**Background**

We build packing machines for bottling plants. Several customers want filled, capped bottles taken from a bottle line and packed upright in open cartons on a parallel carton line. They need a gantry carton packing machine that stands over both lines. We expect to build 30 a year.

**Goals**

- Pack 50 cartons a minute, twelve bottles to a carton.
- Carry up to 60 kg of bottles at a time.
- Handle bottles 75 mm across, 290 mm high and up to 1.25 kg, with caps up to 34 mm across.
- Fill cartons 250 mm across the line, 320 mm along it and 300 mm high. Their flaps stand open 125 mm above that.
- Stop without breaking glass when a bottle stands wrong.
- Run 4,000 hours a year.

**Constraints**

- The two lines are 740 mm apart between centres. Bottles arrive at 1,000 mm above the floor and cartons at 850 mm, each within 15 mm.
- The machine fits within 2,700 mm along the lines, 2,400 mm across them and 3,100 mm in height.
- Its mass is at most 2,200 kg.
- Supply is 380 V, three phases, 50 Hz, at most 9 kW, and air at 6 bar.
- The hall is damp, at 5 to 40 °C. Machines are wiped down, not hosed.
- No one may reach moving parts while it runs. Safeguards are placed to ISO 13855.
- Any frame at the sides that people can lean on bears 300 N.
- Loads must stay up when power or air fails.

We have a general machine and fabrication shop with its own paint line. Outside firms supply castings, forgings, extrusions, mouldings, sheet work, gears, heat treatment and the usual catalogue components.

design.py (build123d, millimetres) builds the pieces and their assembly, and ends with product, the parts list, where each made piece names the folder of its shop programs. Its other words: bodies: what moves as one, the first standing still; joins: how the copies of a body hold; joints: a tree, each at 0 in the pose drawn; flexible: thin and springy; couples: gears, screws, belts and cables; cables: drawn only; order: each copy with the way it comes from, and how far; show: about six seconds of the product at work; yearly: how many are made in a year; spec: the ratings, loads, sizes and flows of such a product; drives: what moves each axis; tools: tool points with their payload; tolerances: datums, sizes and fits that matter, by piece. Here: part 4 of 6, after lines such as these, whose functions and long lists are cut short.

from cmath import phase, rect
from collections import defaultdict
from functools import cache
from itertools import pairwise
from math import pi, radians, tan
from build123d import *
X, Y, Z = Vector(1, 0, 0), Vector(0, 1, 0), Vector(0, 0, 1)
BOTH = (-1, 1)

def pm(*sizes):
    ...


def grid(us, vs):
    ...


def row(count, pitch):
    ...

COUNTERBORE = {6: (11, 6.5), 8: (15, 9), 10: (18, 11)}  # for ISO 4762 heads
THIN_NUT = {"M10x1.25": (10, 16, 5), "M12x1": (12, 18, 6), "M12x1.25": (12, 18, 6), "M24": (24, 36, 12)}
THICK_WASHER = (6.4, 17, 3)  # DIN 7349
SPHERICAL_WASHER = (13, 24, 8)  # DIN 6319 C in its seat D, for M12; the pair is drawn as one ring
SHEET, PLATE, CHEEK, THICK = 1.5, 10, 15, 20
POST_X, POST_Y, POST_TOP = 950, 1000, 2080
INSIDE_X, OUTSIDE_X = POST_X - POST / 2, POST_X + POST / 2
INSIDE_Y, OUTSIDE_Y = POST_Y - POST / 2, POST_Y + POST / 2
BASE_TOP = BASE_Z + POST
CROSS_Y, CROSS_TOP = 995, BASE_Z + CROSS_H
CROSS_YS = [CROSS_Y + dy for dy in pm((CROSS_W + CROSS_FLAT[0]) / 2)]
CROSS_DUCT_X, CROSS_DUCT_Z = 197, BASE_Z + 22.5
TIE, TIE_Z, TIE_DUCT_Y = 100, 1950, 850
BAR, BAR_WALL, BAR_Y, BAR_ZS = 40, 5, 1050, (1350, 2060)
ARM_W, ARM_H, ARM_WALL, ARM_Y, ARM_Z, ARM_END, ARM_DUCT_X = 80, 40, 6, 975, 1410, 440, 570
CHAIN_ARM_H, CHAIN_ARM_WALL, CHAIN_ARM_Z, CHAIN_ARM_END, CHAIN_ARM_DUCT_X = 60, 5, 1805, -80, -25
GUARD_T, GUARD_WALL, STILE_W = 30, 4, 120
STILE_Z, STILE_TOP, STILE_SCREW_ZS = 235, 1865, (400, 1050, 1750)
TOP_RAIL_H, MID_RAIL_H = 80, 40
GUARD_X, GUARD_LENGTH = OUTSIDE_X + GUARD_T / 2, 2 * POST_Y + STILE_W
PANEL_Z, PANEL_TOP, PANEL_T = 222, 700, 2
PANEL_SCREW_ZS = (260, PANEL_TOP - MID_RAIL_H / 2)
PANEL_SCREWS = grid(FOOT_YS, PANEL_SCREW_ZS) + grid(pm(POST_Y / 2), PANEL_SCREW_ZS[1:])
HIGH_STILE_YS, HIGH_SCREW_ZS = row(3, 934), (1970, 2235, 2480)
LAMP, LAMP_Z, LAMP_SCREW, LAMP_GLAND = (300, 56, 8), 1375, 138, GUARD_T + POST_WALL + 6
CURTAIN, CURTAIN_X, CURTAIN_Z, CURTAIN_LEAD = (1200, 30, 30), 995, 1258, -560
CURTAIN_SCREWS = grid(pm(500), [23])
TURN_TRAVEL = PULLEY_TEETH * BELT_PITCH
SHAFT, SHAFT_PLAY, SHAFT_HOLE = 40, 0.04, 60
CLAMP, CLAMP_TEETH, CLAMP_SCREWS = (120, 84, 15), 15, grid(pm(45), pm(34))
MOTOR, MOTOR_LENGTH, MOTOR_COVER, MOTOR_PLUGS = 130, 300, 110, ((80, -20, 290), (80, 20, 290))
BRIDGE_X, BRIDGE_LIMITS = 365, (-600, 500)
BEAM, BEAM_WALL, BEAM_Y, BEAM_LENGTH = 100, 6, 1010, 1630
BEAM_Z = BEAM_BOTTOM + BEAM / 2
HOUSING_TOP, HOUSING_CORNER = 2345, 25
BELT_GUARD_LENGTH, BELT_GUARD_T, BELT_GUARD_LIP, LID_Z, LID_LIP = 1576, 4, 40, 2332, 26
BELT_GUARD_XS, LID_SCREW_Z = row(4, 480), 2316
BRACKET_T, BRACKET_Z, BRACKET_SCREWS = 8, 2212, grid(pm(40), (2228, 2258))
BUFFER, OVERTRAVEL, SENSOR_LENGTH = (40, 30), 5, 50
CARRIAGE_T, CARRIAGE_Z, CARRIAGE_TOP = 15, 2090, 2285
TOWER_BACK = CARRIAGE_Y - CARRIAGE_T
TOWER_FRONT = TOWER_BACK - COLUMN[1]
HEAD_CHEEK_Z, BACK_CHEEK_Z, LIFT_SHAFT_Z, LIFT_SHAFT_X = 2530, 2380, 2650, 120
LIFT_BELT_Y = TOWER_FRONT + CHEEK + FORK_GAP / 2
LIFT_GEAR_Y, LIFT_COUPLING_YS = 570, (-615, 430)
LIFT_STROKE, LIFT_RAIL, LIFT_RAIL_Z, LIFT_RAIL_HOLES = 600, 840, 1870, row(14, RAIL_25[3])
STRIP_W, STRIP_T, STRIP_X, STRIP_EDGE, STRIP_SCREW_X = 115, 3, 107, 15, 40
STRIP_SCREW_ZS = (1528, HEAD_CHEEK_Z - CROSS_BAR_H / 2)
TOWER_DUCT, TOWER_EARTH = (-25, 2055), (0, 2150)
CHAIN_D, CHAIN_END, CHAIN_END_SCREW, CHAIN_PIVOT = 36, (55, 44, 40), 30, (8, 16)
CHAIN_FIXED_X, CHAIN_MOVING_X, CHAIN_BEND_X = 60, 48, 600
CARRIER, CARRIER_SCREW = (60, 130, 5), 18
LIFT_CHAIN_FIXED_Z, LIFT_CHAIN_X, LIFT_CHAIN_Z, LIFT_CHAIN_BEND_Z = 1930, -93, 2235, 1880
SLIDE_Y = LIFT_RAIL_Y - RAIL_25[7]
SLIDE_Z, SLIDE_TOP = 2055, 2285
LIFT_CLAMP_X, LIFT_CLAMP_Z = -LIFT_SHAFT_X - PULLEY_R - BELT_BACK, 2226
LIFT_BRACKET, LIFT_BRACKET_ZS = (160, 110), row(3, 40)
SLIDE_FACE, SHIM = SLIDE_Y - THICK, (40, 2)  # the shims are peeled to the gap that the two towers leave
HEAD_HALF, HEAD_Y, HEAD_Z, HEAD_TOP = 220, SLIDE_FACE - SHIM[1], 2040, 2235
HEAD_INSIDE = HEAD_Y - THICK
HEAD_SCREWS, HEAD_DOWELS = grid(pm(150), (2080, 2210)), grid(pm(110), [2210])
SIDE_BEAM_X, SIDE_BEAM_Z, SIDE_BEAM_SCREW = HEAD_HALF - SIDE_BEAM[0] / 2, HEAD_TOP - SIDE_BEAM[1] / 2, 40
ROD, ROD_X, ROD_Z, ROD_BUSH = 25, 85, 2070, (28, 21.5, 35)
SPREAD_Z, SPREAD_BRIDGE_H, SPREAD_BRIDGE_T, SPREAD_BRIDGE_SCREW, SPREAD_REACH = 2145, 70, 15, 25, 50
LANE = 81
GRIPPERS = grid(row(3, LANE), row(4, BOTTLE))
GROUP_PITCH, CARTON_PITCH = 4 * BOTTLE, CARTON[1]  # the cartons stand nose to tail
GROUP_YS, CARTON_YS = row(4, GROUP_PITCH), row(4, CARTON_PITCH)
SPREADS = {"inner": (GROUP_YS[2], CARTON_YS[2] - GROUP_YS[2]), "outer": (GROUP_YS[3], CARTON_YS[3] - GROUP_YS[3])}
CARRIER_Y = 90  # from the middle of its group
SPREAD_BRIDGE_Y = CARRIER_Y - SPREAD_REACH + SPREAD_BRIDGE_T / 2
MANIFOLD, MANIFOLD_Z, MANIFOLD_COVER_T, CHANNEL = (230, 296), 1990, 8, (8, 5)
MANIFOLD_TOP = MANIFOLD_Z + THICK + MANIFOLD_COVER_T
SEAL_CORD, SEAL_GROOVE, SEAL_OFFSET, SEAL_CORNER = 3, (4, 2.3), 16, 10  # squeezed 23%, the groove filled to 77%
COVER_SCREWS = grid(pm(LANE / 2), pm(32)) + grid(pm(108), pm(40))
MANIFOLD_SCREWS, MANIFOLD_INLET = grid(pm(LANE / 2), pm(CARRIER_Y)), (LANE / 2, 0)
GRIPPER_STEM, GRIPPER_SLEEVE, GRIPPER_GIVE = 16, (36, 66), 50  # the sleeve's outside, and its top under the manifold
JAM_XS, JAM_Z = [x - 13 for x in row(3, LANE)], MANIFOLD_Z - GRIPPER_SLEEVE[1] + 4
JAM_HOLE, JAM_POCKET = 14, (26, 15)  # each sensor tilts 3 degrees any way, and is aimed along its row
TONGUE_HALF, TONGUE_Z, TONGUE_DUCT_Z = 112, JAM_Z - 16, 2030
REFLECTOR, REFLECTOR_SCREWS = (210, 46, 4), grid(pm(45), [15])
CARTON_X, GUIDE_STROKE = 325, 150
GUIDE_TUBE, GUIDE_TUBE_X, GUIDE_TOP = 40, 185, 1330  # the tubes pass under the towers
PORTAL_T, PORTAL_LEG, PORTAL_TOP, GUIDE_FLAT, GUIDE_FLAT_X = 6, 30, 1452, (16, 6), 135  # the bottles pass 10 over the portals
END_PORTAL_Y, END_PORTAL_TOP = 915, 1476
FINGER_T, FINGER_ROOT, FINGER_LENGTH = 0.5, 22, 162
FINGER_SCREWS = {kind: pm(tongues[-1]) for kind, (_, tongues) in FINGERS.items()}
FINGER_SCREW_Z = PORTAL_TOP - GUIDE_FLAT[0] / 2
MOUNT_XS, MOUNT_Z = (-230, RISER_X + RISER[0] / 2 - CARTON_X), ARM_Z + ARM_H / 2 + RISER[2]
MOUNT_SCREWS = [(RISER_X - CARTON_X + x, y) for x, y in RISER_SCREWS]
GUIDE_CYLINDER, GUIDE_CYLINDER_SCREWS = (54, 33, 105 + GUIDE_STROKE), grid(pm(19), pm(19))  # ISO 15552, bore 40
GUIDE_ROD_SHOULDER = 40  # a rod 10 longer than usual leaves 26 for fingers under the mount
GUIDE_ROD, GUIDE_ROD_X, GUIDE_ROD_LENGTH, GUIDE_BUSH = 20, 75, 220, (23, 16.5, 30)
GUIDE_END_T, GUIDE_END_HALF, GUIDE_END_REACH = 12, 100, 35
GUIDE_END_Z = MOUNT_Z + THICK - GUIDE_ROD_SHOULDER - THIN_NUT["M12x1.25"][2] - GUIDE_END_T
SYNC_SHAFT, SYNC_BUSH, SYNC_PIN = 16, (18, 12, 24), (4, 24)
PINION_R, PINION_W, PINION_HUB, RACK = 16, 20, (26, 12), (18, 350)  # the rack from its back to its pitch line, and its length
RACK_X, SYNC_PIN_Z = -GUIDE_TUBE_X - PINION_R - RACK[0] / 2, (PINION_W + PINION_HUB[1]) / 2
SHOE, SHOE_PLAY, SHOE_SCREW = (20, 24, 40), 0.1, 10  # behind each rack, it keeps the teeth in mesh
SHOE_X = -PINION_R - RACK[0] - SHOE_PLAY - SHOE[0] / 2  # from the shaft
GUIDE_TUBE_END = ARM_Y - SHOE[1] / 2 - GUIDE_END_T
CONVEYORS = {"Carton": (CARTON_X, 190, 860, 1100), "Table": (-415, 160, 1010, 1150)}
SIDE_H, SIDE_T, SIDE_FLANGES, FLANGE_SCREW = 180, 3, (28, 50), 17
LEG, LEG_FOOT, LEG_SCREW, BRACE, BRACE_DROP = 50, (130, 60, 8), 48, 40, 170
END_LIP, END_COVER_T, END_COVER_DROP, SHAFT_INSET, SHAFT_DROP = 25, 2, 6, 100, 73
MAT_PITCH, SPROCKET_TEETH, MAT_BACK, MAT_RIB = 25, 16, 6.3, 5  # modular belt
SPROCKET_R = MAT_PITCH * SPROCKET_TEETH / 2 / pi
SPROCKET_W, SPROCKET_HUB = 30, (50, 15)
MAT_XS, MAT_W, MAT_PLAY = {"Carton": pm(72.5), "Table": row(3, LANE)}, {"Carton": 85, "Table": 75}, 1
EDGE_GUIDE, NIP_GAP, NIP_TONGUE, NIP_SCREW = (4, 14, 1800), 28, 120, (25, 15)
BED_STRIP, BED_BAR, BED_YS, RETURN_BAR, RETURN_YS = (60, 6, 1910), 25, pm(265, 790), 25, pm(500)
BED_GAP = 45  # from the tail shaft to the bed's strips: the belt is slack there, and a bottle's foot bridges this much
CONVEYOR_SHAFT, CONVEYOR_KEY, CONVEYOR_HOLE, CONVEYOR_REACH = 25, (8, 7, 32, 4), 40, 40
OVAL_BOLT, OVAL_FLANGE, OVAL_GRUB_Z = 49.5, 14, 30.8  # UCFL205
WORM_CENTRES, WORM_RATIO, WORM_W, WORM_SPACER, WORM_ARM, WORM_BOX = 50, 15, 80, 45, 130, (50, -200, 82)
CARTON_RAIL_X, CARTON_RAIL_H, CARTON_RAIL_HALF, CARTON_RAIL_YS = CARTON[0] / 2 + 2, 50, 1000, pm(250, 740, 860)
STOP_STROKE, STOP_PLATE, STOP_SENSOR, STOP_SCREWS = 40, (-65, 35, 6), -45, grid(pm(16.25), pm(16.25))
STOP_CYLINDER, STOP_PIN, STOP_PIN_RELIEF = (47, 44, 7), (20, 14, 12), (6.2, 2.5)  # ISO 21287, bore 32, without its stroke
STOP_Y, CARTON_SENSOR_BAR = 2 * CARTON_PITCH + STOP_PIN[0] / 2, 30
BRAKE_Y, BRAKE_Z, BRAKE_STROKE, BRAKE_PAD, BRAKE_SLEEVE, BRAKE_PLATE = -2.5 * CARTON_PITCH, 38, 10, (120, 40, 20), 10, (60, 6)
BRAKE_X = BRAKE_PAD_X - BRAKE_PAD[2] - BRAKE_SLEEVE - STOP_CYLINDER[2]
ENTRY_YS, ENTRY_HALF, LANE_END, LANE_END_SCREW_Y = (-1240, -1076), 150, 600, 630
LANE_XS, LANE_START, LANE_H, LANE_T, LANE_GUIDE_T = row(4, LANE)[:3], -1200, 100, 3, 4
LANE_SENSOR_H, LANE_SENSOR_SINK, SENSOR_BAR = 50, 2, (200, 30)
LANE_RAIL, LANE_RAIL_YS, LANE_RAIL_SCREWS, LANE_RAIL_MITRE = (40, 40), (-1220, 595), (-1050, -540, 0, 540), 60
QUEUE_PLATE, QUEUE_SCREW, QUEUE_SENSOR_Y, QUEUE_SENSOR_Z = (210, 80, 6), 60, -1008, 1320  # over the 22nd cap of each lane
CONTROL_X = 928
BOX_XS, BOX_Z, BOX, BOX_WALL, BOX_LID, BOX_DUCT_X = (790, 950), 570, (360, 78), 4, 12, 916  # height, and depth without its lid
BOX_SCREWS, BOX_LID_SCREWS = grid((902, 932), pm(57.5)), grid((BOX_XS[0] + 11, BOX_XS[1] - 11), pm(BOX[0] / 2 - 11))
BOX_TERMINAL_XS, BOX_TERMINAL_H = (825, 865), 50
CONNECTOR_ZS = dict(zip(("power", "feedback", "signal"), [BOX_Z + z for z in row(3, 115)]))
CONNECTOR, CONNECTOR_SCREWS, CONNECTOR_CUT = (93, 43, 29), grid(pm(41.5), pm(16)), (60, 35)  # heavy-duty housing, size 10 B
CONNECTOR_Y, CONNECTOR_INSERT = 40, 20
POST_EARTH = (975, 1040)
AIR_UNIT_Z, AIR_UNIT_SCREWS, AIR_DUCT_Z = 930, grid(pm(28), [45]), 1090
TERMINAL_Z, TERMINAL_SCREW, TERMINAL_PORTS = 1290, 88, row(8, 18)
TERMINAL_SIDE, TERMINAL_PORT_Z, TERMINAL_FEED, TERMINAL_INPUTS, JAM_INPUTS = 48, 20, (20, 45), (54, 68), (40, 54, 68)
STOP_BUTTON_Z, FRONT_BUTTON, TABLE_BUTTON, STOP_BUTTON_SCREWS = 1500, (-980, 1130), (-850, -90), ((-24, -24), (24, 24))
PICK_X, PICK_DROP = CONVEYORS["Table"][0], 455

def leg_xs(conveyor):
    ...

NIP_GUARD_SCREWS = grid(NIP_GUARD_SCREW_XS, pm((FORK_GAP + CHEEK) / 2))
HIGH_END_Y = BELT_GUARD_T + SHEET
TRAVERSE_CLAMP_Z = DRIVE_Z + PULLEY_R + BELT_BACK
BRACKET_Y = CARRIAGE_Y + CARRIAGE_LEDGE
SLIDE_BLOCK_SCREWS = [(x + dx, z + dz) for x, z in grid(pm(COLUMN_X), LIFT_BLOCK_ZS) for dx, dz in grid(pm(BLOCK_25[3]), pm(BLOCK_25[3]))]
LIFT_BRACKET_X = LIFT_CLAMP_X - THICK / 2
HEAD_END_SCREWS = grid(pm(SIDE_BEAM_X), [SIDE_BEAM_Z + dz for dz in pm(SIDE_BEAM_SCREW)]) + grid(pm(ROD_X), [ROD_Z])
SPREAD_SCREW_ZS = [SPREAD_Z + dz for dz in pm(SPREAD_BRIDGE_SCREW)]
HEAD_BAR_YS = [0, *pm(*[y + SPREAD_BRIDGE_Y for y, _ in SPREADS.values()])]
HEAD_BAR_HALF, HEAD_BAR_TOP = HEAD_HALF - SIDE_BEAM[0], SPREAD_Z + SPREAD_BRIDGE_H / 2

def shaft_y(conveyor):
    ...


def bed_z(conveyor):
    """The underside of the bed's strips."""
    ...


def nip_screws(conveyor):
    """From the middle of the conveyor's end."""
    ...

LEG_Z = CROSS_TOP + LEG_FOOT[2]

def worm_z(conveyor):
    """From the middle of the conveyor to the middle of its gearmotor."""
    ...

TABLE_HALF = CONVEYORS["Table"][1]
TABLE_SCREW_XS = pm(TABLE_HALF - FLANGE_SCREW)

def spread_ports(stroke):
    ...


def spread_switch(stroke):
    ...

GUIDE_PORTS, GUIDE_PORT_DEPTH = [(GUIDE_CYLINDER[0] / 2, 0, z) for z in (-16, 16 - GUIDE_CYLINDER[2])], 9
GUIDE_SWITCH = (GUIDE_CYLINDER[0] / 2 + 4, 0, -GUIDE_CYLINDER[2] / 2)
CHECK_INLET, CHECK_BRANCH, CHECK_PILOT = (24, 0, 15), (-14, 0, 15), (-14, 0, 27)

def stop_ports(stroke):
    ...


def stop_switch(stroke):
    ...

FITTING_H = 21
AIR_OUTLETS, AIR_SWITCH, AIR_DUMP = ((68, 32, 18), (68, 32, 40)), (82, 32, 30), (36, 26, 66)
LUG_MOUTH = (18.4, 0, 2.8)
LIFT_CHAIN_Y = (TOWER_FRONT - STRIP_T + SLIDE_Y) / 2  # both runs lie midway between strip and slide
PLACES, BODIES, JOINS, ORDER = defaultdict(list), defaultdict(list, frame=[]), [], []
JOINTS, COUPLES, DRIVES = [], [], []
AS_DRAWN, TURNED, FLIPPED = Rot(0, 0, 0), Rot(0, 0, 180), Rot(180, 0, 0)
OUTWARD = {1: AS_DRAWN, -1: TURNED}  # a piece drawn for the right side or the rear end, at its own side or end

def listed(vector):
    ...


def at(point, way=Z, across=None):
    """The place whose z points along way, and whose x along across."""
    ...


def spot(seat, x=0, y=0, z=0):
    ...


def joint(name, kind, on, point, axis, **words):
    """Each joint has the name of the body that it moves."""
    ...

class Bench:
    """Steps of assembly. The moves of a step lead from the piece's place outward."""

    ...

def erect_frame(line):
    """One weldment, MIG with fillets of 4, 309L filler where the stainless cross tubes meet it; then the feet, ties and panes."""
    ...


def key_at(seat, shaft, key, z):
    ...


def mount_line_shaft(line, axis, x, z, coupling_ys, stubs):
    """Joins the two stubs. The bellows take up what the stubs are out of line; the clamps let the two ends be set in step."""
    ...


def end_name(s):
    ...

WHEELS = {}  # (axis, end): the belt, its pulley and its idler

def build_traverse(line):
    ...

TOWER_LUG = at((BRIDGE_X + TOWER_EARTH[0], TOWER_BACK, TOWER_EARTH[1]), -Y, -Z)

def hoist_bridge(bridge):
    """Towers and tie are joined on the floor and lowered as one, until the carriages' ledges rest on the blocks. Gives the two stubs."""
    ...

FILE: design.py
def build_bridge(line):
    bridge = Bench("traverse", ORDER)
    stubs = hoist_bridge(bridge)
    mount_line_shaft(bridge, "Lift", BRIDGE_X - LIFT_SHAFT_X, LIFT_SHAFT_Z, LIFT_COUPLING_YS, stubs)
    lift = Bench("lift", ORDER)
    for s in BOTH:
        inward, clamps = Y * -s, {}
        back = Pos(BRIDGE_X, s * BRACKET_Y, TRAVERSE_CLAMP_Z) * OUTWARD[s]
        bridge.fit("Traverse belt bracket", back, Z * 200)
        bridge.screws("Screw M8x25", [spot(back, x, BRACKET_T, z - TRAVERSE_CLAMP_Z) for x, z in BRACKET_SCREWS], -inward)
        seat = Pos(BRIDGE_X, s * BEAM_Y, TRAVERSE_CLAMP_Z)
        clamps["traverse"], = bridge.fit("Belt clamp", seat, Z * -20, inward * -200)
        bridge.screws("Screw M6x35", [spot(seat, *screw, BRACKET_T) for screw in CLAMP_SCREWS], Z)
        bridge.nuts("Lock nut M6", [spot(seat, *screw, -CLAMP[2]) for screw in CLAMP_SCREWS], -Z)
        outer = Pos(0, s * (BEAM_Y + BEAM / 2), BEAM_Z) * OUTWARD[s]
        line.fit("Belt guard", outer, inward * -100)
        line.screws("Button screw M6x10", [spot(outer, x, BELT_GUARD_T) for x in BELT_GUARD_XS], -inward)
        line.fit("Belt lid", outer, Z * 100)
        for a in BOTH:
            top = Pos(0, s * BEAM_Y, HOUSING_TOP) * OUTWARD[a]
            line.fit("Nip guard", top, Z * 250)
            line.screws("Button screw M5x10", [spot(top, *screw, SHEET) for screw in NIP_GUARD_SCREWS], Z)
        line.fit("High end panel", outer, inward * -100)
        line.screws("Button screw M4x8", [spot(outer, x, HIGH_END_Y + PANEL_T, LID_SCREW_Z - BEAM_Z) for x in BELT_GUARD_XS], -inward)

        lift.fit("Lift belt bracket", Pos(BRIDGE_X + LIFT_BRACKET_X, s * SLIDE_Y, LIFT_CLAMP_Z) * OUTWARD[s], inward * 250)
        seat = at((BRIDGE_X + LIFT_CLAMP_X, s * LIFT_BELT_Y, LIFT_CLAMP_Z), -X, Z)
        clamps["lift"], = lift.fit("Belt clamp", seat, X * 40, inward * 250)
        lift.screws("Screw M6x30, thread lock", [spot(seat, *screw, -CLAMP[2]) for screw in CLAMP_SCREWS], X, room=20, then=[inward * 250])
        for a in BOTH:
            strip = Pos(BRIDGE_X + a * STRIP_X, s * (TOWER_FRONT - STRIP_T / 2), 0)
            if a > 0 and s > 0:
                nutted = Bench("traverse")
                sheet = nutted.fit("Chain strip", strip)
                nutted.fit("Clinch nut M5", [at(spot(strip, x, STRIP_T / 2, LIFT_CHAIN_FIXED_Z), Y) for x in pm(CHAIN_END_SCREW)], Y * 10, press=sheet)
                bridge.take("chain strip", nutted, inward * 150)
            else:
                bridge.fit("Front strip", strip, inward * 150)
            points = [spot(strip, x, -s * STRIP_T / 2, z) for x, z in grid(pm(STRIP_SCREW_X), STRIP_SCREW_ZS)]
            bridge.screws("Button screw M5x12, thread lock", points, inward, room=200)
        slide, face = Bench("lift"), Pos(BRIDGE_X, s * SLIDE_FACE, 0)
        slide.fit("Lift slide", Pos(BRIDGE_X, s * (SLIDE_Y - THICK / 2), 0) * OUTWARD[s])
        if s > 0:
            bridge.chain_end("Chain side bracket", at((BRIDGE_X + STRIP_X, TOWER_FRONT - STRIP_T, LIFT_CHAIN_FIXED_Z), -Y, Z), -Y)
            slide.chain_end("Chain side bracket", at((BRIDGE_X + LIFT_CHAIN_X, SLIDE_Y, LIFT_CHAIN_Z), Y, Z), Y)
        lift.take(f"{end_name(s)} slide", slide, inward * 300)
        lift.screws("Screw M6x20", [spot(face, x, s * COUNTERBORE[6][1], z) for x, z in SLIDE_BLOCK_SCREWS], inward, room=200)
        lift.screws("Screw M8x30", [spot(face, LIFT_BRACKET_X, s * COUNTERBORE[8][1], LIFT_CLAMP_Z + z) for z in LIFT_BRACKET_ZS], inward, room=200)

        for axis, clamp in clamps.items():
            loop, pulley, idler = WHEELS[axis, s]
            COUPLES.append({"follows": f"{end_name(s)} {axis} idler", "drive": f"{axis} shaft", "between": [idler, pulley], "belt": loop})
            COUPLES.insert(0, {"follows": f"{axis} shaft", "drive": axis, "ratio": 360 / TURN_TRAVEL, "between": [pulley, clamp], "belt": loop})


def spread_seat(s, group):
    """Where the nose of a group's cylinder seats."""
    return at((BRIDGE_X, s * (SPREADS[group][0] + SPREAD_BRIDGE_Y - SPREAD_BRIDGE_T / 2), SPREAD_Z), Y * s, Z)


HEAD_TERMINAL = Pos(BRIDGE_X, 0, HEAD_BAR_TOP)
JAM_SENSORS = [Vector(BRIDGE_X - x, -HEAD_INSIDE, JAM_Z) for x in JAM_XS[::-1]]


def mount_jam_sensor(bench, face):
    """Between two spherical washers; its rear nut locks it once the beam runs midway between stems and sleeves."""
    sensor, floor, back = Bench(bench.body), face - Y * JAM_POCKET[1], face - Y * THICK
    copy, = sensor.fit("Jam sensor", at(face, Y))
    sensor.nuts("Thin nut M12x1", [floor + Y * SPHERICAL_WASHER[2]], Y, 20)
    bench.fit("Spherical washer", at(floor, Y), Y * 30)
    bench.take(copy.lower(), sensor, Y * 60)
    bench.fit("Spherical washer", at(back, -Y), Y * -SENSOR_LENGTH)
    bench.nuts("Thin nut M12x1", [back - Y * SPHERICAL_WASHER[2]], -Y, SENSOR_LENGTH)

def build_head(line):
    head = Bench("lift")
    head.fit("Centre bar", Pos(BRIDGE_X, 0, 0))
    head.fit("Head rod", [at((BRIDGE_X + x, -HEAD_INSIDE, ROD_Z), Y) for x in pm(ROD_X)], Y * 700)
    for s, (group, (y, stroke)) in grid(BOTH, SPREADS.items()):
        name, seat = f"{end_name(s)} {group} spread", Pos(BRIDGE_X, s * y, MANIFOLD_Z)
        # The outer groups part first and close last; each cylinder's own stroke ends the travel
        clear = {"after": {f"{end_name(s)} outer spread": SPREADS["outer"][1]}} if group == "inner" else {}
        joint(name, "slide", "lift", (BRIDGE_X, s * y, ROD_Z), Y * s, range=[0, stroke], **clear)
        plates = Bench(name)
        plates.fit("Manifold", seat * Pos(0, 0, THICK / 2))
        plates.fit("Manifold seal", seat * Pos(0, 0, THICK - SEAL_GROOVE[1] + SEAL_CORD / 2), Z * 20)
        plates.fit("Manifold cover", seat * Pos(0, 0, THICK + MANIFOLD_COVER_T / 2), Z * 20)
        plates.screws("Screw M5x20", [spot(seat, *screw, THICK + MANIFOLD_COVER_T) for screw in COVER_SCREWS], Z)
        for dy, piece in zip(pm(CARRIER_Y), ("Carrier", "Driven carrier")):
            carrier = plates.fit(piece, Pos(BRIDGE_X, s * (y + dy), ROD_Z) * OUTWARD[s], Z * 20)
            plates.fit("Head bush", [at((BRIDGE_X + x, s * (y + dy + THICK / 2), ROD_Z), Y * s) for x in pm(ROD_X)], Y * s * 30, press=carrier)
        plates.screws("Screw M8x40", [spot(seat, *screw) for screw in MANIFOLD_SCREWS], -Z)
        plates.fit("Push-in fitting", seat * Pos(*MANIFOLD_INLET, MANIFOLD_TOP - MANIFOLD_Z), Z * 20)
        for place in GRIPPERS:
            stud, bell = seat * Pos(*place), f"bell {len(PLACES['Gripper bell']) + 1}"
            plates.unit([("Gripper stem", stud, None), ("Gripper bell", stud, bell), ("Gripper bladder", stud, bell)], Z * -30)
            joint(bell, "slide", name, stud.position, Z, range=[0, GRIPPER_GIVE], holds_by="load")
        head.take(name, plates, Y * s * 850)
    head.fit("Cylinder bridge", [Pos(BRIDGE_X, y, 0) for y in HEAD_BAR_YS[1:]], Z * 150)
    for a in BOTH:
        head.fit("Side beam", Pos(BRIDGE_X + a * SIDE_BEAM_X, 0, SIDE_BEAM_Z), X * a * 50)
        head.screws("Screw M8x40", [(BRIDGE_X + a * HEAD_HALF, y, z) for y, z in grid(HEAD_BAR_YS, SPREAD_SCREW_ZS)], X * a)
    for s in BOTH:
        end = Bench("lift")
        end.fit("Head end", Pos(BRIDGE_X, s * (HEAD_Y - THICK / 2), 0) * OUTWARD[s])
        if s > 0:
            mirror_seat = at((BRIDGE_X, HEAD_INSIDE, TONGUE_Z + REFLECTOR[1] / 2), -Y)
            end.fit("Reflector", mirror_seat, Y * -50)
            end.screws("Button screw M4x10", [spot(mirror_seat, *screw, REFLECTOR[2]) for screw in REFLECTOR_SCREWS], -Y)
        else:
            for face in JAM_SENSORS:
                mount_jam_sensor(end, face)
        head.take(f"{end_name(s)} head end", end, Y * s * 50)
        head.screws("Screw M10x30", [(BRIDGE_X + x, s * (HEAD_Y - COUNTERBORE[10][1]), z) for x, z in HEAD_END_SCREWS], Y * s)
        for group in SPREADS:
            name, seat = f"{end_name(s)} {group} spread", spread_seat(s, group)
            head.fit("Thin nut M10x1.25", seat * Pos(0, 0, SPREAD_REACH - THICK / 2 - THIN_NUT["M10x1.25"][2]), Z * 150, body=name)
            head.fit("Cylinder nose nut", seat * Pos(0, 0, SPREAD_BRIDGE_T), Z * 150)
            parts = head.unit([(f"{group.title()} spread cylinder", seat, None), (f"{group.title()} spread rod", seat, name)], Y * -s * 60, Z * 150)
            DRIVES.append({"joint": name, "by": parts, "rated": 415, "peak": 480, "speed": 150})
    head.fit("Head valve terminal", HEAD_TERMINAL, Z * 50)
    head.screws("Screw M6x20", [spot(HEAD_TERMINAL, x, 0, 8) for x in pm(TERMINAL_SCREW)], Z)
    line.take("gripper head", head, Z * -400, X * -1800)
    for s in BOTH:
        for x, z in HEAD_SCREWS:
            out = Z if z > SIDE_BEAM_Z else -Z
            line.fit("Shim", at((BRIDGE_X + x, s * HEAD_Y, z), Y * s, out), out * 160, body="lift")
        line.screws("Screw M10x40", [(BRIDGE_X + x, s * HEAD_INSIDE, z) for x, z in HEAD_SCREWS], Y * -s, "lift")
        line.fit("Head dowel", [at((BRIDGE_X + x, s * HEAD_INSIDE, z), Y * s) for x, z in HEAD_DOWELS], Y * -s * 50, body="lift",
                 press=[f"Lift slide-{(s + 3) // 2}"])


def guide_seat(s):
    return at((CARTON_X, s * ARM_Y, MOUNT_Z + THICK), -Z, Y * -s)


def check_seats(s):
    return [at(spot(guide_seat(s), *port), Y * -s) for port in GUIDE_PORTS]


def fit_fingers(frame):
    """Four to a carton. The bottles press them aside, with 7 N at most, and the bells pass between their tongues."""
    def bolt(points, way, grip):
        frame.screws("Button screw M4x16", points, way)
        frame.nuts("Lock nut M4", [Vector(point) - way * grip for point in points], -way, 20)

    across = (CARTON_PITCH - PORTAL_T) / 2
    for y, (angle, kind, reach) in grid(CARTON_YS, ((0, "Side", GUIDE_FLAT_X), (90, "End", across), (180, "Side", GUIDE_FLAT_X), (270, "End", across))):
        root, lean = Pos(CARTON_X, y, PORTAL_TOP) * Rot(0, 0, angle) * Pos(-reach, 0, 0), X.rotate(Axis.Z, angle)
        frame.fit(f"{kind} finger", root, Z * 200)
        if kind == "Side":
            bolt([spot(root, FINGER_T, dy, FINGER_SCREW_Z - PORTAL_TOP) for dy in FINGER_SCREWS[kind]], lean, FINGER_T + GUIDE_FLAT[1])
    for y in row(5, CARTON_PITCH):  # an inner portal carries a finger on each face
        way, leaves = Y * (1 if y < 0 else -1), 2 if abs(y) < 2 * CARTON_PITCH else 1
        points = [Vector(CARTON_X + x, y, FINGER_SCREW_Z) + way * (PORTAL_T / 2 + FINGER_T) for x in FINGER_SCREWS["End"]]
        bolt(points, way, PORTAL_T + leaves * FINGER_T)


def build_guide(line):
    frame = Bench("carton guide")
    axis = Pos(CARTON_X - GUIDE_TUBE_X, 0, GUIDE_TOP - GUIDE_TUBE / 2)
    left = frame.fit("Sync tube", axis)
    ends = [frame.fit("Sync bearing plate", axis * Pos(0, s * (GUIDE_TUBE_END + GUIDE_END_T / 2), 0), Y * s * 50, weld=left)[0] for s in BOTH]
    portals = frame.fit("Guide portal", [Pos(CARTON_X, y, 0) for y in row(5, CARTON_PITCH)], Z * 50, weld=left)
    right = frame.fit("Guide tube", Pos(CARTON_X + GUIDE_TUBE_X, 0, GUIDE_TOP - GUIDE_TUBE / 2), Z * -50, weld=portals)
    for y, pair in zip(CARTON_YS, pairwise(portals)):
        frame.fit("Guide flat", [Pos(CARTON_X + x, y, FINGER_SCREW_Z) for x in pm(GUIDE_FLAT_X + GUIDE_FLAT[1] / 2)], Z * 50, weld=pair)
    for s in BOTH:
        outer = frame.fit("End portal", Pos(CARTON_X, s * END_PORTAL_Y, 0), Z * 50, weld=left + right)
        frame.fit("Guide end", Pos(CARTON_X, s * ARM_Y, GUIDE_END_Z + GUIDE_END_T / 2) * OUTWARD[s], Y * s * 50, weld=outer)
    fit_fingers(frame)
    for s, end in zip(BOTH, ends):
        frame.fit("Sync bush", at(spot(axis, 0, s * (GUIDE_TUBE_END + GUIDE_END_T)), Y * s), Y * s * 20, press=[end])
    shaft = frame.fit("Sync shaft", at(axis.position, Y, Z), Y * 2100, body="sync shaft")
    cylinders = []
    for s in BOTH:
        hub, shoe = at(spot(axis, 0, s * ARM_Y), Y * s, Z), axis * Pos(SHOE_X, s * ARM_Y, 0)
        pinion = frame.fit("Pinion", hub, Y * s * 60, body="sync shaft")
        frame.fit("Spring pin", Pos(spot(hub, SYNC_PIN[1] / 2, 0, SYNC_PIN_Z)), Z * -30, body="sync shaft", press=pinion + shaft)
        frame.fit("Rack shoe", shoe, Y * s * 50)
        frame.screws("Screw M5x35, thread lock", [spot(shoe, 0, s * SHOE[1] / 2, z) for z in pm(SHOE_SCREW)], Y * s)
        frame.fit("Guide tube plug", at((CARTON_X + GUIDE_TUBE_X, s * (ARM_Y + ARM_W / 2), axis.position.Z), Y * s), Y * s * 30, press=right)
        rods = [(CARTON_X + x, s * ARM_Y, GUIDE_END_Z) for x in pm(GUIDE_ROD_X)]
        frame.fit("Guide rod", [Pos(rod) * Pos(0, 0, GUIDE_END_T) for rod in rods], Z * 20)
        frame.screws("Screw M10x30", rods, -Z)
        mount, under = Bench(), Pos(CARTON_X, s * ARM_Y, MOUNT_Z)
        plate = mount.fit("Guide mount", under * Pos(0, 0, THICK / 2))
        mount.fit("Guide bush", [under * Pos(x, 0, THICK) for x in pm(GUIDE_ROD_X)], Z * 30, press=plate)
        rack = mount.fit("Rack", under * Pos(RACK_X, 0, 0), Z * -20)
        mount.screws("Screw M10x35, thread lock", [spot(under, RACK_X, 0, THICK)], Z)
        COUPLES.append({"follows": "sync shaft", "drive": "carton guide", "ratio": -180 / pi / PINION_R, "between": pinion + rack, "unit": True})
        cylinders = mount.unit([("Guide cylinder", guide_seat(s), None), ("Guide piston rod", guide_seat(s), "carton guide")], Z * 90)
        mount.screws("Screw M6x35", [spot(under, *screw) for screw in GUIDE_CYLINDER_SCREWS], -Z)
        mount.nuts("Thin nut M12x1.25", [spot(guide_seat(s), z=GUIDE_ROD_SHOULDER)], -Z, 40, "carton guide")
        mount.fit("Check valve", check_seats(s), Y * -s * 30)
        line.take(f"{end_name(s)} guide mount", mount, X * -120, Z * -450, Y * s * 300)
        past_tower = X * 200, Y * -s * 200
        line.fit("Thick washer M6", [under * Pos(*screw, THICK) for screw in MOUNT_SCREWS], Z * 50, *past_tower)
        line.screws("Screw M6x35, thread lock", [spot(under, *screw, THICK + THICK_WASHER[2]) for screw in MOUNT_SCREWS], Z, then=past_tower)
    line.take("finger frame", frame, Z * -380, Y * -2300)
    joint("carton guide", "slide", "frame", (CARTON_X, 0, GUIDE_TOP), Z, range=[-GUIDE_STROKE, 0])
    joint("sync shaft", "hinge", "carton guide", axis.position, Y)
    # Without air, the check valves in their ports hold it where it is
    DRIVES.append({"joint": "carton guide", "by": cylinders, "rated": 1260, "peak": 1500, "speed": 300, "brake": True})


def worm_seat(conveyor):
    middle, _, top, _ = CONVEYORS[conveyor]
    return at((middle - worm_z(conveyor), shaft_y(conveyor), top - SHAFT_DROP), -X, -Y)


STOP_SEAT = at((CARTON_X, STOP_Y, bed_z("Carton") - STOP_PLATE[2]), Z, Y)
BRAKE_SEAT = at((CARTON_X + BRAKE_X, BRAKE_Y, CONVEYORS["Carton"][2] + BRAKE_Z), X, Y)
CARTON_SENSOR_YS = [*CARTON_YS[:3], STOP_Y + STOP_SENSOR]  # one under each carton
TABLE_BUTTON_SEAT = at((PICK_X - TABLE_HALF, TABLE_BUTTON[0], CONVEYORS["Table"][2] + TABLE_BUTTON[1]), -X)


def weld_conveyor(conveyor):
    """One weldment; its stainless pieces are welded in with 309L filler, and masked for painting like the clinch nuts."""
    middle, half, top, length = CONVEYORS[conveyor]
    bench, bed = Bench(), bed_z(conveyor)
    left = bench.fit(f"{conveyor} side", Pos(middle - half, 0, top) * TURNED)
    drop = BED_BAR / 2 if conveyor == "Carton" else 0
    bars = bench.fit(f"{conveyor} bed bar", [Pos(middle, y, bed - drop) for y in BED_YS], X * 80, weld=left)
    return_z = top - SHAFT_DROP - SPROCKET_R - MAT_BACK - RETURN_BAR / 2
    across = bars + bench.fit(f"{conveyor} return bar", [at((middle, y, return_z), X) for y in RETURN_YS], X * 80, weld=left)
    if conveyor == "Carton":
        across += bench.fit("Stop plate", Pos(middle, STOP_Y, bed - STOP_PLATE[2] / 2), X * 80, weld=left)
        across += bench.fit("Carton sensor bar", [Pos(middle, y, bed - STOP_PLATE[2] / 2) for y in CARTON_SENSOR_YS[:3]], X * 80, weld=left)
    else:
        bench.fit("Clinch nut M5", [at(spot(TABLE_BUTTON_SEAT, *screw, -SIDE_T), X) for screw in STOP_BUTTON_SCREWS], X * 10, press=left)
    right = bench.fit(f"{conveyor} side", Pos(middle + half, 0, top), X * 80, weld=across)
    for a, side in zip(BOTH, (left, right)):
        ys = CARTON_RAIL_YS if conveyor == "Carton" else [LANE_END_SCREW_Y, *(LANE_RAIL_SCREWS if a > 0 else ())]
        bench.fit("Clinch nut M6", [at((middle + a * (half - FLANGE_SCREW), y, top - SIDE_T), -Z) for y in ys], Z * -10, press=side)
    strip_y = BED_GAP + BED_STRIP[2] / 2 - shaft_y(conveyor)
    bench.fit("Bed strip", [Pos(middle + x, strip_y, bed + BED_STRIP[1] / 2) for x in MAT_XS[conveyor]], Z * 50, weld=bars)
    edges = [x + dx for x in MAT_XS[conveyor] for dx in pm((MAT_W[conveyor] + EDGE_GUIDE[0]) / 2 + MAT_PLAY)]
    # On the table the lane guides keep the belts in line, but for the last edge
    bench.fit("Edge guide", [Pos(middle + x, 0, bed) for x in (edges if conveyor == "Carton" else edges[-1:])], Z * 50, weld=bars)
    for s in BOTH:
        bench.fit(f"{conveyor} end cover", Pos(middle, s * length, top) * OUTWARD[s], Y * s * 50, weld=left + right)
        legs = []
        for x, side in zip(leg_xs(conveyor), (left, right)):
            legs += bench.fit(f"{conveyor} leg", Pos(x, s * CROSS_Y, LEG_Z), Z * -50, weld=side)
            bench.fit("Leg foot", Pos(x, s * CROSS_Y, LEG_Z - LEG_FOOT[2] / 2), Z * -50, weld=legs[-1:])
        bench.fit(f"{conveyor} leg brace", Pos(middle, s * CROSS_Y, top - SIDE_H - BRACE_DROP), Y * s * 150, weld=legs)
    if conveyor == "Table":
        seat = Pos(middle, 0, top)
        entry = bench.fit("Entry plate", seat * Pos(0, 0, -SIDE_T - LANE_T / 2), Y * -200, weld=left + right)
        combs = [comb for comb, y in zip(bars, BED_YS) if y < LANE_END]
        guides = bench.fit("Lane guide", [seat * Pos(x, 0, 0) for x in LANE_XS], Z * 150, weld=entry + combs)
        stop = bench.fit("End stop", seat * Pos(0, LANE_END, 0), Y * 50, weld=guides)
        bench.fit("Sensor bar", seat * Pos(0, LANE_END + LANE_T + PLATE / 2, LANE_SENSOR_H), Y * 50, weld=stop)
    return bench


def build_conveyor(line, conveyor):
    middle, half, top, length = CONVEYORS[conveyor]
    bench, name, axis_z, sprockets = weld_conveyor(conveyor), conveyor.lower(), top - SHAFT_DROP, {}
    shaft_r, zs = (CONVEYOR_SHAFT - SHAFT_PLAY) / 2, MAT_XS[conveyor]
    for s, role in zip(BOTH, ("tail", "drive")):
        body, seat = f"{name} {role} shaft", at((middle, s * shaft_y(conveyor), axis_z), -X, Z)
        covered = (conveyor, role) == ("Table", "tail")  # by the entry plate
        way_in = (X * 5, Z * -175, Y * s * 300) if covered else (Y * s * 30, Z * 300)
        sprockets[s] = bench.fit("Sprocket", [seat * Pos(0, 0, z) for z in zs], *way_in, body=body)
        shaft = Bench(body)
        shaft.fit(f"{conveyor} {role} shaft", seat)
        shaft.fit("Key 8x7x32", [key_at(seat, CONVEYOR_SHAFT, CONVEYOR_KEY, z) for z in zs], Z * -20)
        bench.take(f"keyed {body}", shaft, X * -500)
        bench.screws("Set screw M6x12, thread lock", [spot(seat, shaft_r + 12, 0, z + (SPROCKET_W + SPROCKET_HUB[1]) / 2) for z in zs], Z, body)
        for a in BOTH:
            unit = at(spot(seat, z=-a * half), X * a, Z)
            bench.unit([("Oval bearing unit", unit, None), ("Oval unit ring", unit, body)], X * a * 150)
            bench.screws("Screw M14x40", [spot(unit, 0, y, OVAL_FLANGE) for y in pm(OVAL_BOLT)], X * a)
            bench.nuts("Lock nut M14", [spot(unit, 0, y, -SIDE_T) for y in pm(OVAL_BOLT)], X * -a, 30,
                       then=[Z * -85, X * -a * 40, Y * 60] if covered else [])
            bench.grub_screws("Set screw M6x6, thread lock", unit, shaft_r + 6, OVAL_GRUB_Z, body)
        joint(body, "hinge", "frame", seat.position, -X)
    case, drive, worm = worm_seat(conveyor), f"{name} drive shaft", f"{name} worm"
    hub, motor = at(case.position, -X, Z), at(spot(case, WORM_CENTRES), -Z)
    bench.fit("Key 8x7x32", key_at(hub, CONVEYOR_SHAFT, CONVEYOR_KEY, 0), Z * -20, body=drive)
    bench.fit("Torque spacer", at(spot(case, WORM_ARM, 0, -WORM_W / 2), X), X * -50)
    fixed, wheel, rotor = bench.unit([("Worm gearmotor", case, None), ("Worm wheel", hub, drive), ("Worm and rotor", motor, worm)], X * -120)
    bench.screws("Screw M10x80", [spot(case, WORM_ARM, 0, PLATE - WORM_W / 2)], -X)
    bench.nuts("Lock nut M10", [spot(case, WORM_ARM, 0, -WORM_W / 2 - WORM_SPACER - SIDE_T)], X)
    joint(worm, "hinge", "frame", motor.position, -Z)
    COUPLES.append({"follows": worm, "drive": drive, "ratio": WORM_RATIO, "between": [rotor, wheel], "unit": True})
    DRIVES.append({"joint": drive, "by": [fixed, rotor], "rated": 30, "peak": 60, "speed": 560})

    loops = bench.unit([(f"{conveyor} belt", Pos(middle - z, 0, axis_z), None) for z in zs], in_place="threaded")
    for tail, head, loop in zip(sprockets[-1], sprockets[1], loops):
        COUPLES.append({"follows": f"{name} tail shaft", "drive": drive, "between": [tail, head], "belt": loop})
    for s in BOTH if conveyor == "Carton" else [1]:  # the entry plate closes the table's front end
        lip = Pos(middle, s * length, top - END_COVER_DROP) * OUTWARD[s]
        bench.fit(f"{conveyor} nip plate", lip * Pos(0, 0, END_COVER_T / 2), Y * s * 300)
        bench.screws("Button screw M5x12", [spot(lip, *screw, END_COVER_T) for screw in nip_screws(conveyor)], Z)
        bench.nuts("Lock nut M5", [spot(lip, *screw, -END_COVER_T) for screw in nip_screws(conveyor)], -Z)
    (fit_carton_stops if conveyor == "Carton" else fit_lanes)(bench, Pos(middle, 0, top))
    line.take(f"{name} conveyor", bench, Z * 10, Y * -2400)
    line.screws("Screw M10x20", [(x + dx, y, LEG_Z) for x, y in grid(leg_xs(conveyor), pm(CROSS_Y)) for dx in pm(LEG_SCREW)], Z)


STOP_SENSOR_Z = CONVEYORS["Carton"][2] - 7


def mount_stop_cylinder(bench, kind, body, seat, stroke, plate):
    """Screwed to the back of a plate."""
    way = spot(seat, z=1) - seat.position
    parts = bench.unit([(f"{kind} cylinder", seat, None), (f"{kind} piston rod", seat, body)], way * -200)
    bench.screws("Screw M6x20", [spot(seat, *screw, plate) for screw in STOP_SCREWS], way)
    joint(body, "slide", "frame", seat.position, way, range=[0, stroke])
    DRIVES.append({"joint": body, "by": parts, "rated": 415, "peak": 480, "speed": 200})


def fit_carton_stops(bench, top):
    """Cartons queue nose to tail at the exit stop, whose pin goes in with thread lock. The brake holds the fifth by its sides only
    until the four that leave have drawn a gap of 200. The next four follow at once, and the stop rises in that gap when its sensor sees it."""
    mount_stop_cylinder(bench, "Stop", "exit stop", STOP_SEAT, STOP_STROKE, STOP_PLATE[2])
    bench.fit("Stop pin", STOP_SEAT * Pos(0, 0, STOP_CYLINDER[2]), Z * 40, body="exit stop")
    for y in CARTON_SENSOR_YS:
        bench.sensor((CARTON_X, y, STOP_SENSOR_Z), Z, STOP_SENSOR_Z - STOP_SEAT.position.Z, then=[Y * -50])
    brake, sleeve = Bench(), BRAKE_SEAT * Pos(0, 0, STOP_CYLINDER[2])
    pad = sleeve * Pos(0, 0, BRAKE_SLEEVE + BRAKE_PAD[2])
    rail = brake.fit("Brake rail", top * TURNED)
    brake.fit("Brake plate", Pos(spot(BRAKE_SEAT, z=BRAKE_PLATE[1] / 2)), Z * 50, weld=rail)
    mount_stop_cylinder(brake, "Brake", "carton brake", BRAKE_SEAT, BRAKE_STROKE, BRAKE_PLATE[1])
    brake.fit("Brake sleeve", sleeve, X * 80, body="carton brake")
    brake.fit("Brake pad", pad, X * 80, body="carton brake")
    brake.screws("Screw M8x30, thread lock", [spot(pad, z=-COUNTERBORE[8][1])], X, "carton brake")
    bench.take("brake rail", brake, Z * 100)
    bench.fit("Carton rail", top, Z * 50)
    bench.screws("Button screw M6x12", [spot(top, x, y, SIDE_T) for x, y in grid(pm(CONVEYORS["Carton"][1] - FLANGE_SCREW), CARTON_RAIL_YS)], Z)


def fit_lanes(bench, top):
    """With the lanes full, the belts stop with the bottles against the end stop. Only when the bells have gripped do they back off 10 mm,
    so that the head lifts its 48 from a slack queue."""
    bench.screws("Button screw M6x12", [spot(top, x, LANE_END_SCREW_Y, LANE_T) for x in TABLE_SCREW_XS], Z)
    for x in row(3, LANE):
        bench.sensor(spot(top, x, LANE_END + LANE_SENSOR_SINK, LANE_SENSOR_H), -Y, LANE_T + PLATE - LANE_SENSOR_SINK)
    bench.stop_button(TABLE_BUTTON_SEAT)
    bench.fit("Lane rail", top, Z * 150)
    points = [spot(top, TABLE_SCREW_XS[1], y, LANE_RAIL[1]) for y in LANE_RAIL_SCREWS]
    bench.sleeved_screws("Screw M6x50", 6, "Lane rail sleeve", points, Z, LANE_RAIL[1])


def fit_guard(line, a):
    for s in BOTH:
        curtain = at((a * CURTAIN_X, s * INSIDE_Y, CURTAIN_Z), Y * -s, Z * a * s)
        line.fit("Light curtain emitter" if s < 0 else "Light curtain receiver", curtain, Y * -s * 100)
        line.screws("Screw M5x10", [spot(curtain, *screw, 4) for screw in CURTAIN_SCREWS], Y * -s, room=50)
    guard, seat, out = Bench(), Pos(a * GUARD_X, 0, 0) * OUTWARD[a], X * a
    middle = guard.fit("Middle stile", seat)
    rail = guard.fit("Top rail", seat * Pos(0, 0, STILE_TOP + TOP_RAIL_H / 2), Z * 50, weld=middle)
    guard.fit("High stile", [seat * Pos(0, y, 0) for y in HIGH_STILE_YS], Z * 50, weld=rail)
    for s in BOTH:
        bar = guard.fit("Middle rail", seat * Pos(0, s * POST_Y / 2, PANEL_SCREW_ZS[1]), out * 50, weld=middle)
        guard.fit("Lamp stile" if a > 0 else "End stile", seat * Pos(0, s * POST_Y, 0), out * 50, weld=rail + bar)
    for s in BOTH:
        guard.fit("Top rail plug", at((a * GUARD_X, s * GUARD_LENGTH / 2, STILE_TOP + TOP_RAIL_H / 2), Y * s), Y * s * 30, press=rail)
    line.take(f"{'right' if a > 0 else 'left'} guard", guard, out * 100)
    line.fit("Screw M8x12", [at((a * (OUTSIDE_X + GUARD_WALL), y, z), out) for y, z in grid(pm(POST_Y), STILE_SCREW_ZS)], out * 60)
    line.fit("Side panel", seat * Pos((GUARD_T + PANEL_T) / 2, 0, 0), out * 50)
    line.screws("Button screw M4x8", [spot(seat, GUARD_T / 2 + PANEL_T, y, z) for y, z in PANEL_SCREWS], out)
    line.fit("High side panel", seat * Pos((GUARD_T + PANEL_T) / 2, 0, 0), out * 50)
    line.screws("Button screw M4x8", [spot(seat, GUARD_T / 2 + PANEL_T, y, z) for y, z in grid(HIGH_STILE_YS, HIGH_SCREW_ZS)], out)
    for s in BOTH if a > 0 else ():
        lamp = at((OUTSIDE_X + GUARD_T, s * POST_Y, LAMP_Z), X, Z)
        line.fit("Status lamp", lamp, X * 80)
        line.screws("Button screw M4x10", [spot(lamp, z, 0, LAMP[2] - 4) for z in pm(LAMP_SCREW)], X)


AIR_UNIT, POST_TERMINAL = at((CONTROL_X, OUTSIDE_Y, AIR_UNIT_Z), Y, -X), at((CONTROL_X, OUTSIDE_Y, TERMINAL_Z), Y, -Z)

POST_LUG = at((POST_EARTH[0], OUTSIDE_Y, POST_EARTH[1]), Y, Z)


BOX_SEAT = Pos(0, OUTSIDE_Y, BOX_Z)
POST_BUTTON_SEATS = {1: at((CONTROL_X, OUTSIDE_Y, STOP_BUTTON_Z), Y, -X), -1: at((INSIDE_X, *FRONT_BUTTON), -X)}


def fit_controls(line):
    line.fit("Terminal box", BOX_SEAT, Y * 50)
    line.screws("Screw M6x12", [spot(BOX_SEAT, x, BOX_WALL, z) for x, z in BOX_SCREWS], Y, room=100)
    for name, z in CONNECTOR_ZS.items():
        line.fit("Box bushing", at((BOX_DUCT_X, OUTSIDE_Y + BOX_WALL, z), Y), Y * 100, press=["Rear right post-1"])
        seat = at((BOX_XS[0], OUTSIDE_Y + CONNECTOR_Y, z), -X, Z)
        line.fit(f"{name.title()} socket", seat, X * -50)
        line.screws("Screw M4x10", [spot(seat, *screw, 4) for screw in CONNECTOR_SCREWS], -X, room=40)
    line.fit("Terminal box lid", BOX_SEAT, Y * 50)
    line.screws("Screw M5x20", [spot(BOX_SEAT, x, BOX[1] + BOX_LID, z) for x, z in BOX_LID_SCREWS], Y)
    line.earth(spot(POST_LUG), Y, Z)
    line.fit("Air unit", AIR_UNIT, Y * 50)
    line.screws("Screw M6x12", [spot(AIR_UNIT, *screw, 4) for screw in AIR_UNIT_SCREWS], Y)
    line.fit("Valve terminal", POST_TERMINAL, Y * 50)
    line.screws("Screw M6x16", [spot(POST_TERMINAL, x, 0, 8) for x in pm(TERMINAL_SCREW)], Y)
    for seat in POST_BUTTON_SEATS.values():
        line.stop_button(seat)
    queue, under = Bench(), Pos(PICK_X, -BAR_Y, BAR_ZS[0] - BAR / 2 - QUEUE_PLATE[2])
    queue.fit("Queue plate", under * Pos(0, 0, QUEUE_PLATE[2] / 2))
    for x in row(3, LANE):
        queue.sensor((PICK_X + x, QUEUE_SENSOR_Y, QUEUE_SENSOR_Z), -Z, BAR_ZS[0] - BAR / 2 - QUEUE_SENSOR_Z)
    line.take("queue sensors", queue, Z * -80, Y * -300)
    line.screws("Screw M5x12", [spot(under, x) for x in pm(QUEUE_SCREW)], -Z)


def lay_out():
    line = Bench(steps=ORDER)
    # Each limit sensor has two switching points. The near one trips 3 mm past the range. The far one lies 170 before the traverse's buffers,
    # outside the way from table to cartons, and stops a bridge that passes it faster than 100 mm/s: from full speed that takes 149.
    # On the lift it lies 55 before the buffers and stops a head that is not braking: that takes 35.
    joint("traverse", "slide", "frame", (BRIDGE_X, 0, BEAM_Z), X, range=[limit - BRIDGE_X for limit in BRIDGE_LIMITS])
    # The controller allows the whole lift only over the cartons, with the groups parted and the guide down, and PICK_DROP over the table
    joint("lift", "slide", "traverse", (BRIDGE_X, 0, SIDE_BEAM_Z), Z, range=[-LIFT_STROKE, 0], after={**OVER_CARTONS, "carton guide": -GUIDE_STROKE})
    erect_frame(line)
    build_traverse(line)
    build_bridge(line)
    build_head(line)
    build_guide(line)
    for conveyor in CONVEYORS:
        build_conveyor(line, conveyor)
    for a in BOTH:
        fit_guard(line, a)
    fit_controls(line)


PARTED = {f"{end_name(s)} {group} spread": stroke for s in BOTH for group, (_, stroke) in list(SPREADS.items())[::-1]}
OVER_CARTONS = {"traverse": CARTON_X - BRIDGE_X, **PARTED}
lay_out()


# ------------------------------------------------------------------------------------------------------ cables and tubes
CABLES = []
POWER, FEEDBACK, SIGNAL, AIR, EARTH = "black rubber", "dark grey rubber", "grey plastic", "light grey plastic", "green plastic"


def bent(body, points, d):
    """The points of a run of straight legs with round corners."""
    points = [Vector(point) for point in points]
    legs = [b - a for a, b in pairwise(points)]
    via = [(points[0], legs[0])]
    for k, (before, after) in enumerate(pairwise(legs), 1):
        room = min(before.length / (1 if k == 1 else 2), after.length / (1 if k == len(legs) - 1 else 2))
        back = min(4 * d * tan(radians(before.get_angle(after)) / 2), 0.97 * room)
        if back > 0.5:
            via += [(points[k] - before.normalized() * back, before), (points[k] + after.normalized() * back, after)]
    return [[body, listed(point), listed(way.normalized())] for point, way in [*via, (points[-1], legs[-1])]]


def cable(d, finish, **runs):
    """One run on each body that it passes; it is free to move between them."""
    CABLES.append({"d": d, "finish": finish, "through": [via for body, points in runs.items() for via in bent(body, points, d)]})


def bundled(*points):
    """The next cable's own lane beside a shared way."""
    turn = 2.4 * len(CABLES)
    lane = Vector(rect(5, turn).real, rect(5, turn).imag, rect(5, turn + 2).real)
    return [Vector(point) + lane for point in points]


def in_post(z, a=1, s=1):
    return a * POST_X, s * POST_Y, z


def plugged(connector):
    """From the terminals in the box, through its bushing into the rear right post."""
    y, z = OUTSIDE_Y + CONNECTOR_Y - 5, CONNECTOR_ZS[connector]
    turn, inside = bundled((BOX_DUCT_X, y, z), (BOX_DUCT_X, POST_Y, z))
    return [(BOX_TERMINAL_XS[1], turn.Y, turn.Z), turn, inside]


def through_air_duct():
    """From outside into the rear right post."""
    return bundled((CONTROL_X - 6, OUTSIDE_Y + 70, AIR_DUCT_Z), (CONTROL_X + 8, POST_Y, AIR_DUCT_Z))


BASE_DUCT_Z = BASE_TOP - 45


def through_base(y):
    """Down the rear right post and into a cross tube."""
    return bundled(in_post(BASE_DUCT_Z), (POST_X, y, BASE_DUCT_Z), (POST_X, y, CROSS_DUCT_Z))


def to_conveyor(conveyor):
    x, y = (CROSS_DUCT_X, CROSS_YS[0]) if conveyor == "Carton" else (-CROSS_DUCT_X, CROSS_YS[1])
    return through_base(y) + bundled((x, y, CROSS_DUCT_Z), (x, y, BASE_DUCT_Z))


def to_post(z, a, s):
    way = []
    if a < 0:
        way = through_base(CROSS_YS[1]) + bundled((-POST_X, CROSS_YS[1], CROSS_DUCT_Z), (-POST_X, CROSS_YS[1], BASE_DUCT_Z), in_post(BASE_DUCT_Z, a, s))
    elif s < 0:
        way = bundled(in_post(BASE_DUCT_Z), in_post(BASE_DUCT_Z, a, s))
    top, = bundled(in_post(z, a, s))
    return way + [(top.X, top.Y, z)]


def out_of_tie(a, z):
    return to_post(TIE_Z, a, 1) + bundled((a * POST_X, TIE_DUCT_Y, TIE_Z), (a * POST_X, TIE_DUCT_Y, z))


CHAIN_Z = CHAIN_ARM_Z + CHAIN_ARM_H / 2 + CHAIN_END[2] / 2, CARRIAGE_Z - CARRIER[2] - CHAIN_END[2] / 2  # lower and upper run
TOWER_DUCT_X, TOWER_DUCT_Z, TOWER_EXIT_Z = BRIDGE_X + TOWER_DUCT[0], TOWER_DUCT[1], 2440


def into_chain():
    return bundled((POST_X, ARM_Y, CHAIN_ARM_Z), (CHAIN_ARM_DUCT_X, ARM_Y, CHAIN_ARM_Z), (CHAIN_ARM_DUCT_X, ARM_Y, CHAIN_Z[0]),
                   (CHAIN_BEND_X, ARM_Y, CHAIN_Z[0]))


def into_tower(y):
    return bundled((CHAIN_BEND_X, ARM_Y, CHAIN_Z[1]), (TOWER_DUCT_X, ARM_Y, TOWER_DUCT_Z), (TOWER_DUCT_X, y, TOWER_DUCT_Z))


def out_of_tower():
    return into_tower(LIFT_BELT_Y) + bundled((TOWER_DUCT_X, LIFT_BELT_Y, TOWER_EXIT_Z), (TOWER_DUCT_X, HEAD_Y, TOWER_EXIT_Z))


def wire_motors():
    for (name, z), finish in zip(CONNECTOR_ZS.items(), (POWER, FEEDBACK, SIGNAL)):  # each socket's loom to the terminals
        cable(14, finish, frame=[(x, OUTSIDE_Y + CONNECTOR_Y, z) for x in (BOX_XS[0] + CONNECTOR_INSERT, BOX_TERMINAL_XS[0])])
    for (d, finish, connector), plug in zip(((12, POWER, "power"), (8, FEEDBACK, "feedback")), MOTOR_PLUGS):
        end = spot(PLACES["Traverse motor cover"][0], *plug)
        cable(d, finish, frame=plugged(connector) + out_of_tie(1, end.Z) + [end + Vector(28, 400, 0), end + Vector(28, 180, 0), end + Y * 80, end])
        end = spot(PLACES["Lift motor cover"][0], *plug)
        cable(d, finish, frame=plugged(connector) + into_chain(), traverse=out_of_tower() + [end + Vector(0, 300, -60), end + Y * 100, end])
    for conveyor in CONVEYORS:
        end, way = spot(worm_seat(conveyor), *WORM_BOX), to_conveyor(conveyor)
        cable(9, POWER, frame=plugged("power") + way + [(end.X, way[-1].Y, way[-1].Z), end - Z * 200, end])
    end = spot(POST_LUG, *LUG_MOUTH)
    cable(5, EARTH, frame=plugged("power") + through_air_duct()[::-1] + [end + Vector(0, 40, 70), end + Z * 40, end])
    end = spot(TOWER_LUG, *LUG_MOUTH)
    cable(5, EARTH, frame=plugged("power") + into_chain(), traverse=into_tower(TOWER_BACK - 30) + [end - Z * 35, end])

def wire_head():
    fixed, moving = (BRIDGE_X + STRIP_X, LIFT_CHAIN_Y), (BRIDGE_X + LIFT_CHAIN_X, LIFT_CHAIN_Y)
    half, over = CHAIN_END[0] / 2, SLIDE_TOP + 45
    # The two energy chains, as round sleeves
    cable(CHAIN_D, "black plastic", frame=[(CHAIN_FIXED_X + half, ARM_Y, CHAIN_Z[0]), (CHAIN_BEND_X, ARM_Y, CHAIN_Z[0])],
          traverse=[(CHAIN_BEND_X, ARM_Y, CHAIN_Z[1]), (BRIDGE_X + CHAIN_MOVING_X + half, ARM_Y, CHAIN_Z[1])])
    cable(CHAIN_D, "black plastic", traverse=[(*fixed, LIFT_CHAIN_FIXED_Z - half), (*fixed, LIFT_CHAIN_BEND_Z)],
          lift=[(*moving, LIFT_CHAIN_BEND_Z), (*moving, LIFT_CHAIN_Z - half)])
    outlet = spot(AIR_UNIT, *AIR_OUTLETS[1])
    for d, finish, x in ((12, AIR, TERMINAL_FEED[0]), (8, SIGNAL, -TERMINAL_FEED[0])):
        start = [outlet, outlet + Z * 30] + through_air_duct() if finish == AIR else plugged("feedback")
        end = spot(HEAD_TERMINAL, x, TERMINAL_SIDE, TERMINAL_FEED[1])
        cable(d, finish, frame=start + into_chain(),
              traverse=into_tower(fixed[1]) + bundled((*fixed, TOWER_DUCT_Z), (*fixed, LIFT_CHAIN_BEND_Z)),
              lift=bundled((*moving, LIFT_CHAIN_BEND_Z), (*moving, over), (moving[0], HEAD_INSIDE - 40, over)) + [end + Y * 440, end])
    for x, face in zip(JAM_INPUTS, JAM_SENSORS):
        start, end = spot(HEAD_TERMINAL, x, -TERMINAL_SIDE, TERMINAL_FEED[1]), face - Y * SENSOR_LENGTH
        duct = bundled((BRIDGE_X, 22 - HEAD_INSIDE, TONGUE_DUCT_Z), (BRIDGE_X, end.Y - 15, TONGUE_DUCT_Z))
        cable(4, SIGNAL, lift=[start, (start.X, duct[0].Y, start.Z), *duct, end - Y * 18, end])
    for s in BOTH:
        for (group, (y, stroke)), x in zip(SPREADS.items(), TERMINAL_INPUTS):
            start, end = spot(HEAD_TERMINAL, s * x, s * TERMINAL_SIDE, TERMINAL_FEED[1]), spot(spread_seat(s, group), *spread_switch(stroke))
            cable(4, SIGNAL, lift=[start, (start.X, end.Y, start.Z - 13), (end.X, end.Y, start.Z - 13), end])
        for (group, (y, stroke)), cylinder_ports, gripper_port in zip(SPREADS.items(), (TERMINAL_PORTS[:2], TERMINAL_PORTS[6:]), TERMINAL_PORTS[4:6]):
            for x, port in zip(cylinder_ports, spread_ports(stroke)):
                start, end = spot(HEAD_TERMINAL, x, s * TERMINAL_SIDE, TERMINAL_PORT_Z), spot(spread_seat(s, group), *port)
                cable(6, AIR, lift=[start, (start.X, end.Y, start.Z), (end.X, end.Y, start.Z), end])
            start = spot(HEAD_TERMINAL, gripper_port, s * TERMINAL_SIDE, TERMINAL_PORT_Z)
            end = Vector(BRIDGE_X + MANIFOLD_INLET[0], s * y, MANIFOLD_TOP + FITTING_H)
            cable(8, AIR, lift=[start, (start.X, s * (y - 55), start.Z), (end.X, s * (y - 25), SPREAD_Z)],
                  **{f"{end_name(s)} {group} spread": [end + Z * 20, end]})


def wire_air():
    inlet, bus = [spot(POST_TERMINAL, x, TERMINAL_SIDE, TERMINAL_FEED[1]) for x in pm(TERMINAL_FEED[0])[::-1]]
    outlet = spot(AIR_UNIT, *AIR_OUTLETS[0])
    cable(10, AIR, frame=[outlet, outlet + Z * 40, inlet + Vector(-50, 0, -190), inlet - X * 50, inlet])
    cable(8, SIGNAL, frame=plugged("feedback") + through_air_duct()[::-1] + [bus + Vector(-70, 25, -170), bus - X * 70, bus])
    for end in (spot(AIR_UNIT, *AIR_SWITCH), spot(AIR_UNIT, *AIR_DUMP)):
        cable(5, SIGNAL, frame=plugged("signal") + through_air_duct()[::-1] + [end + Z * 40, end])
    ports = iter(spot(POST_TERMINAL, x, TERMINAL_SIDE, TERMINAL_PORT_Z) for x in TERMINAL_PORTS[::-1])

    def from_terminal():
        port = next(ports)
        out = port - X * (26 + (port.Z - TERMINAL_Z + TERMINAL_PORTS[-1]) / 3)
        return [port, out, (out.X, out.Y, AIR_DUCT_Z + 70)] + through_air_duct()

    def lead(switch):
        """A cable to a cylinder's switches, or a tube to its port: size, finish and first stretch."""
        return (4, SIGNAL, plugged("signal")) if switch else (6, AIR, from_terminal())

    for s in BOTH:
        valves, over = check_seats(s), MOUNT_Z + THICK + 50
        for end, switch in [*[(spot(valve, *CHECK_INLET), False) for valve in valves], (spot(guide_seat(s), *GUIDE_SWITCH), True)]:
            d, finish, start = lead(switch)
            arm = bundled((POST_X - 40, s * ARM_Y, ARM_Z), (ARM_DUCT_X, s * ARM_Y, ARM_Z), (ARM_DUCT_X, s * ARM_Y, over))
            turn = end - Y * s * (25 if switch else 0)
            cable(d, finish, frame=start + to_post(ARM_Z, 1, s) + arm + [(ARM_DUCT_X - 60, turn.Y, over), turn + X * 70, *[turn] * switch, end])
        for out, (own, other) in zip((25, 40), (valves, valves[::-1])):
            branch, pilot = spot(own, *CHECK_BRANCH), spot(other, *CHECK_PILOT)
            cable(4, AIR, frame=[branch, branch - X * out, pilot - X * out, pilot])
    for (seat, stroke, aside), k in grid(((STOP_SEAT, STOP_STROKE, 0), (BRAKE_SEAT, BRAKE_STROKE, 75)), range(3)):
        d, finish, start = lead(k == 2)
        end = spot(seat, *[*stop_ports(stroke), stop_switch(stroke)][k])
        turns = [end + Y * 30, end + Vector(-aside, 30, 0)][:2 if aside else 1]
        low = (turns[-1].X, turns[-1].Y, UNDER_CARTONS[2])
        cable(d, finish, frame=start + to_conveyor("Carton") + bundled(UNDER_CARTONS) + [low, *turns[::-1], end])


UNDER_CARTONS = (CARTON_X, CROSS_YS[0], 620)
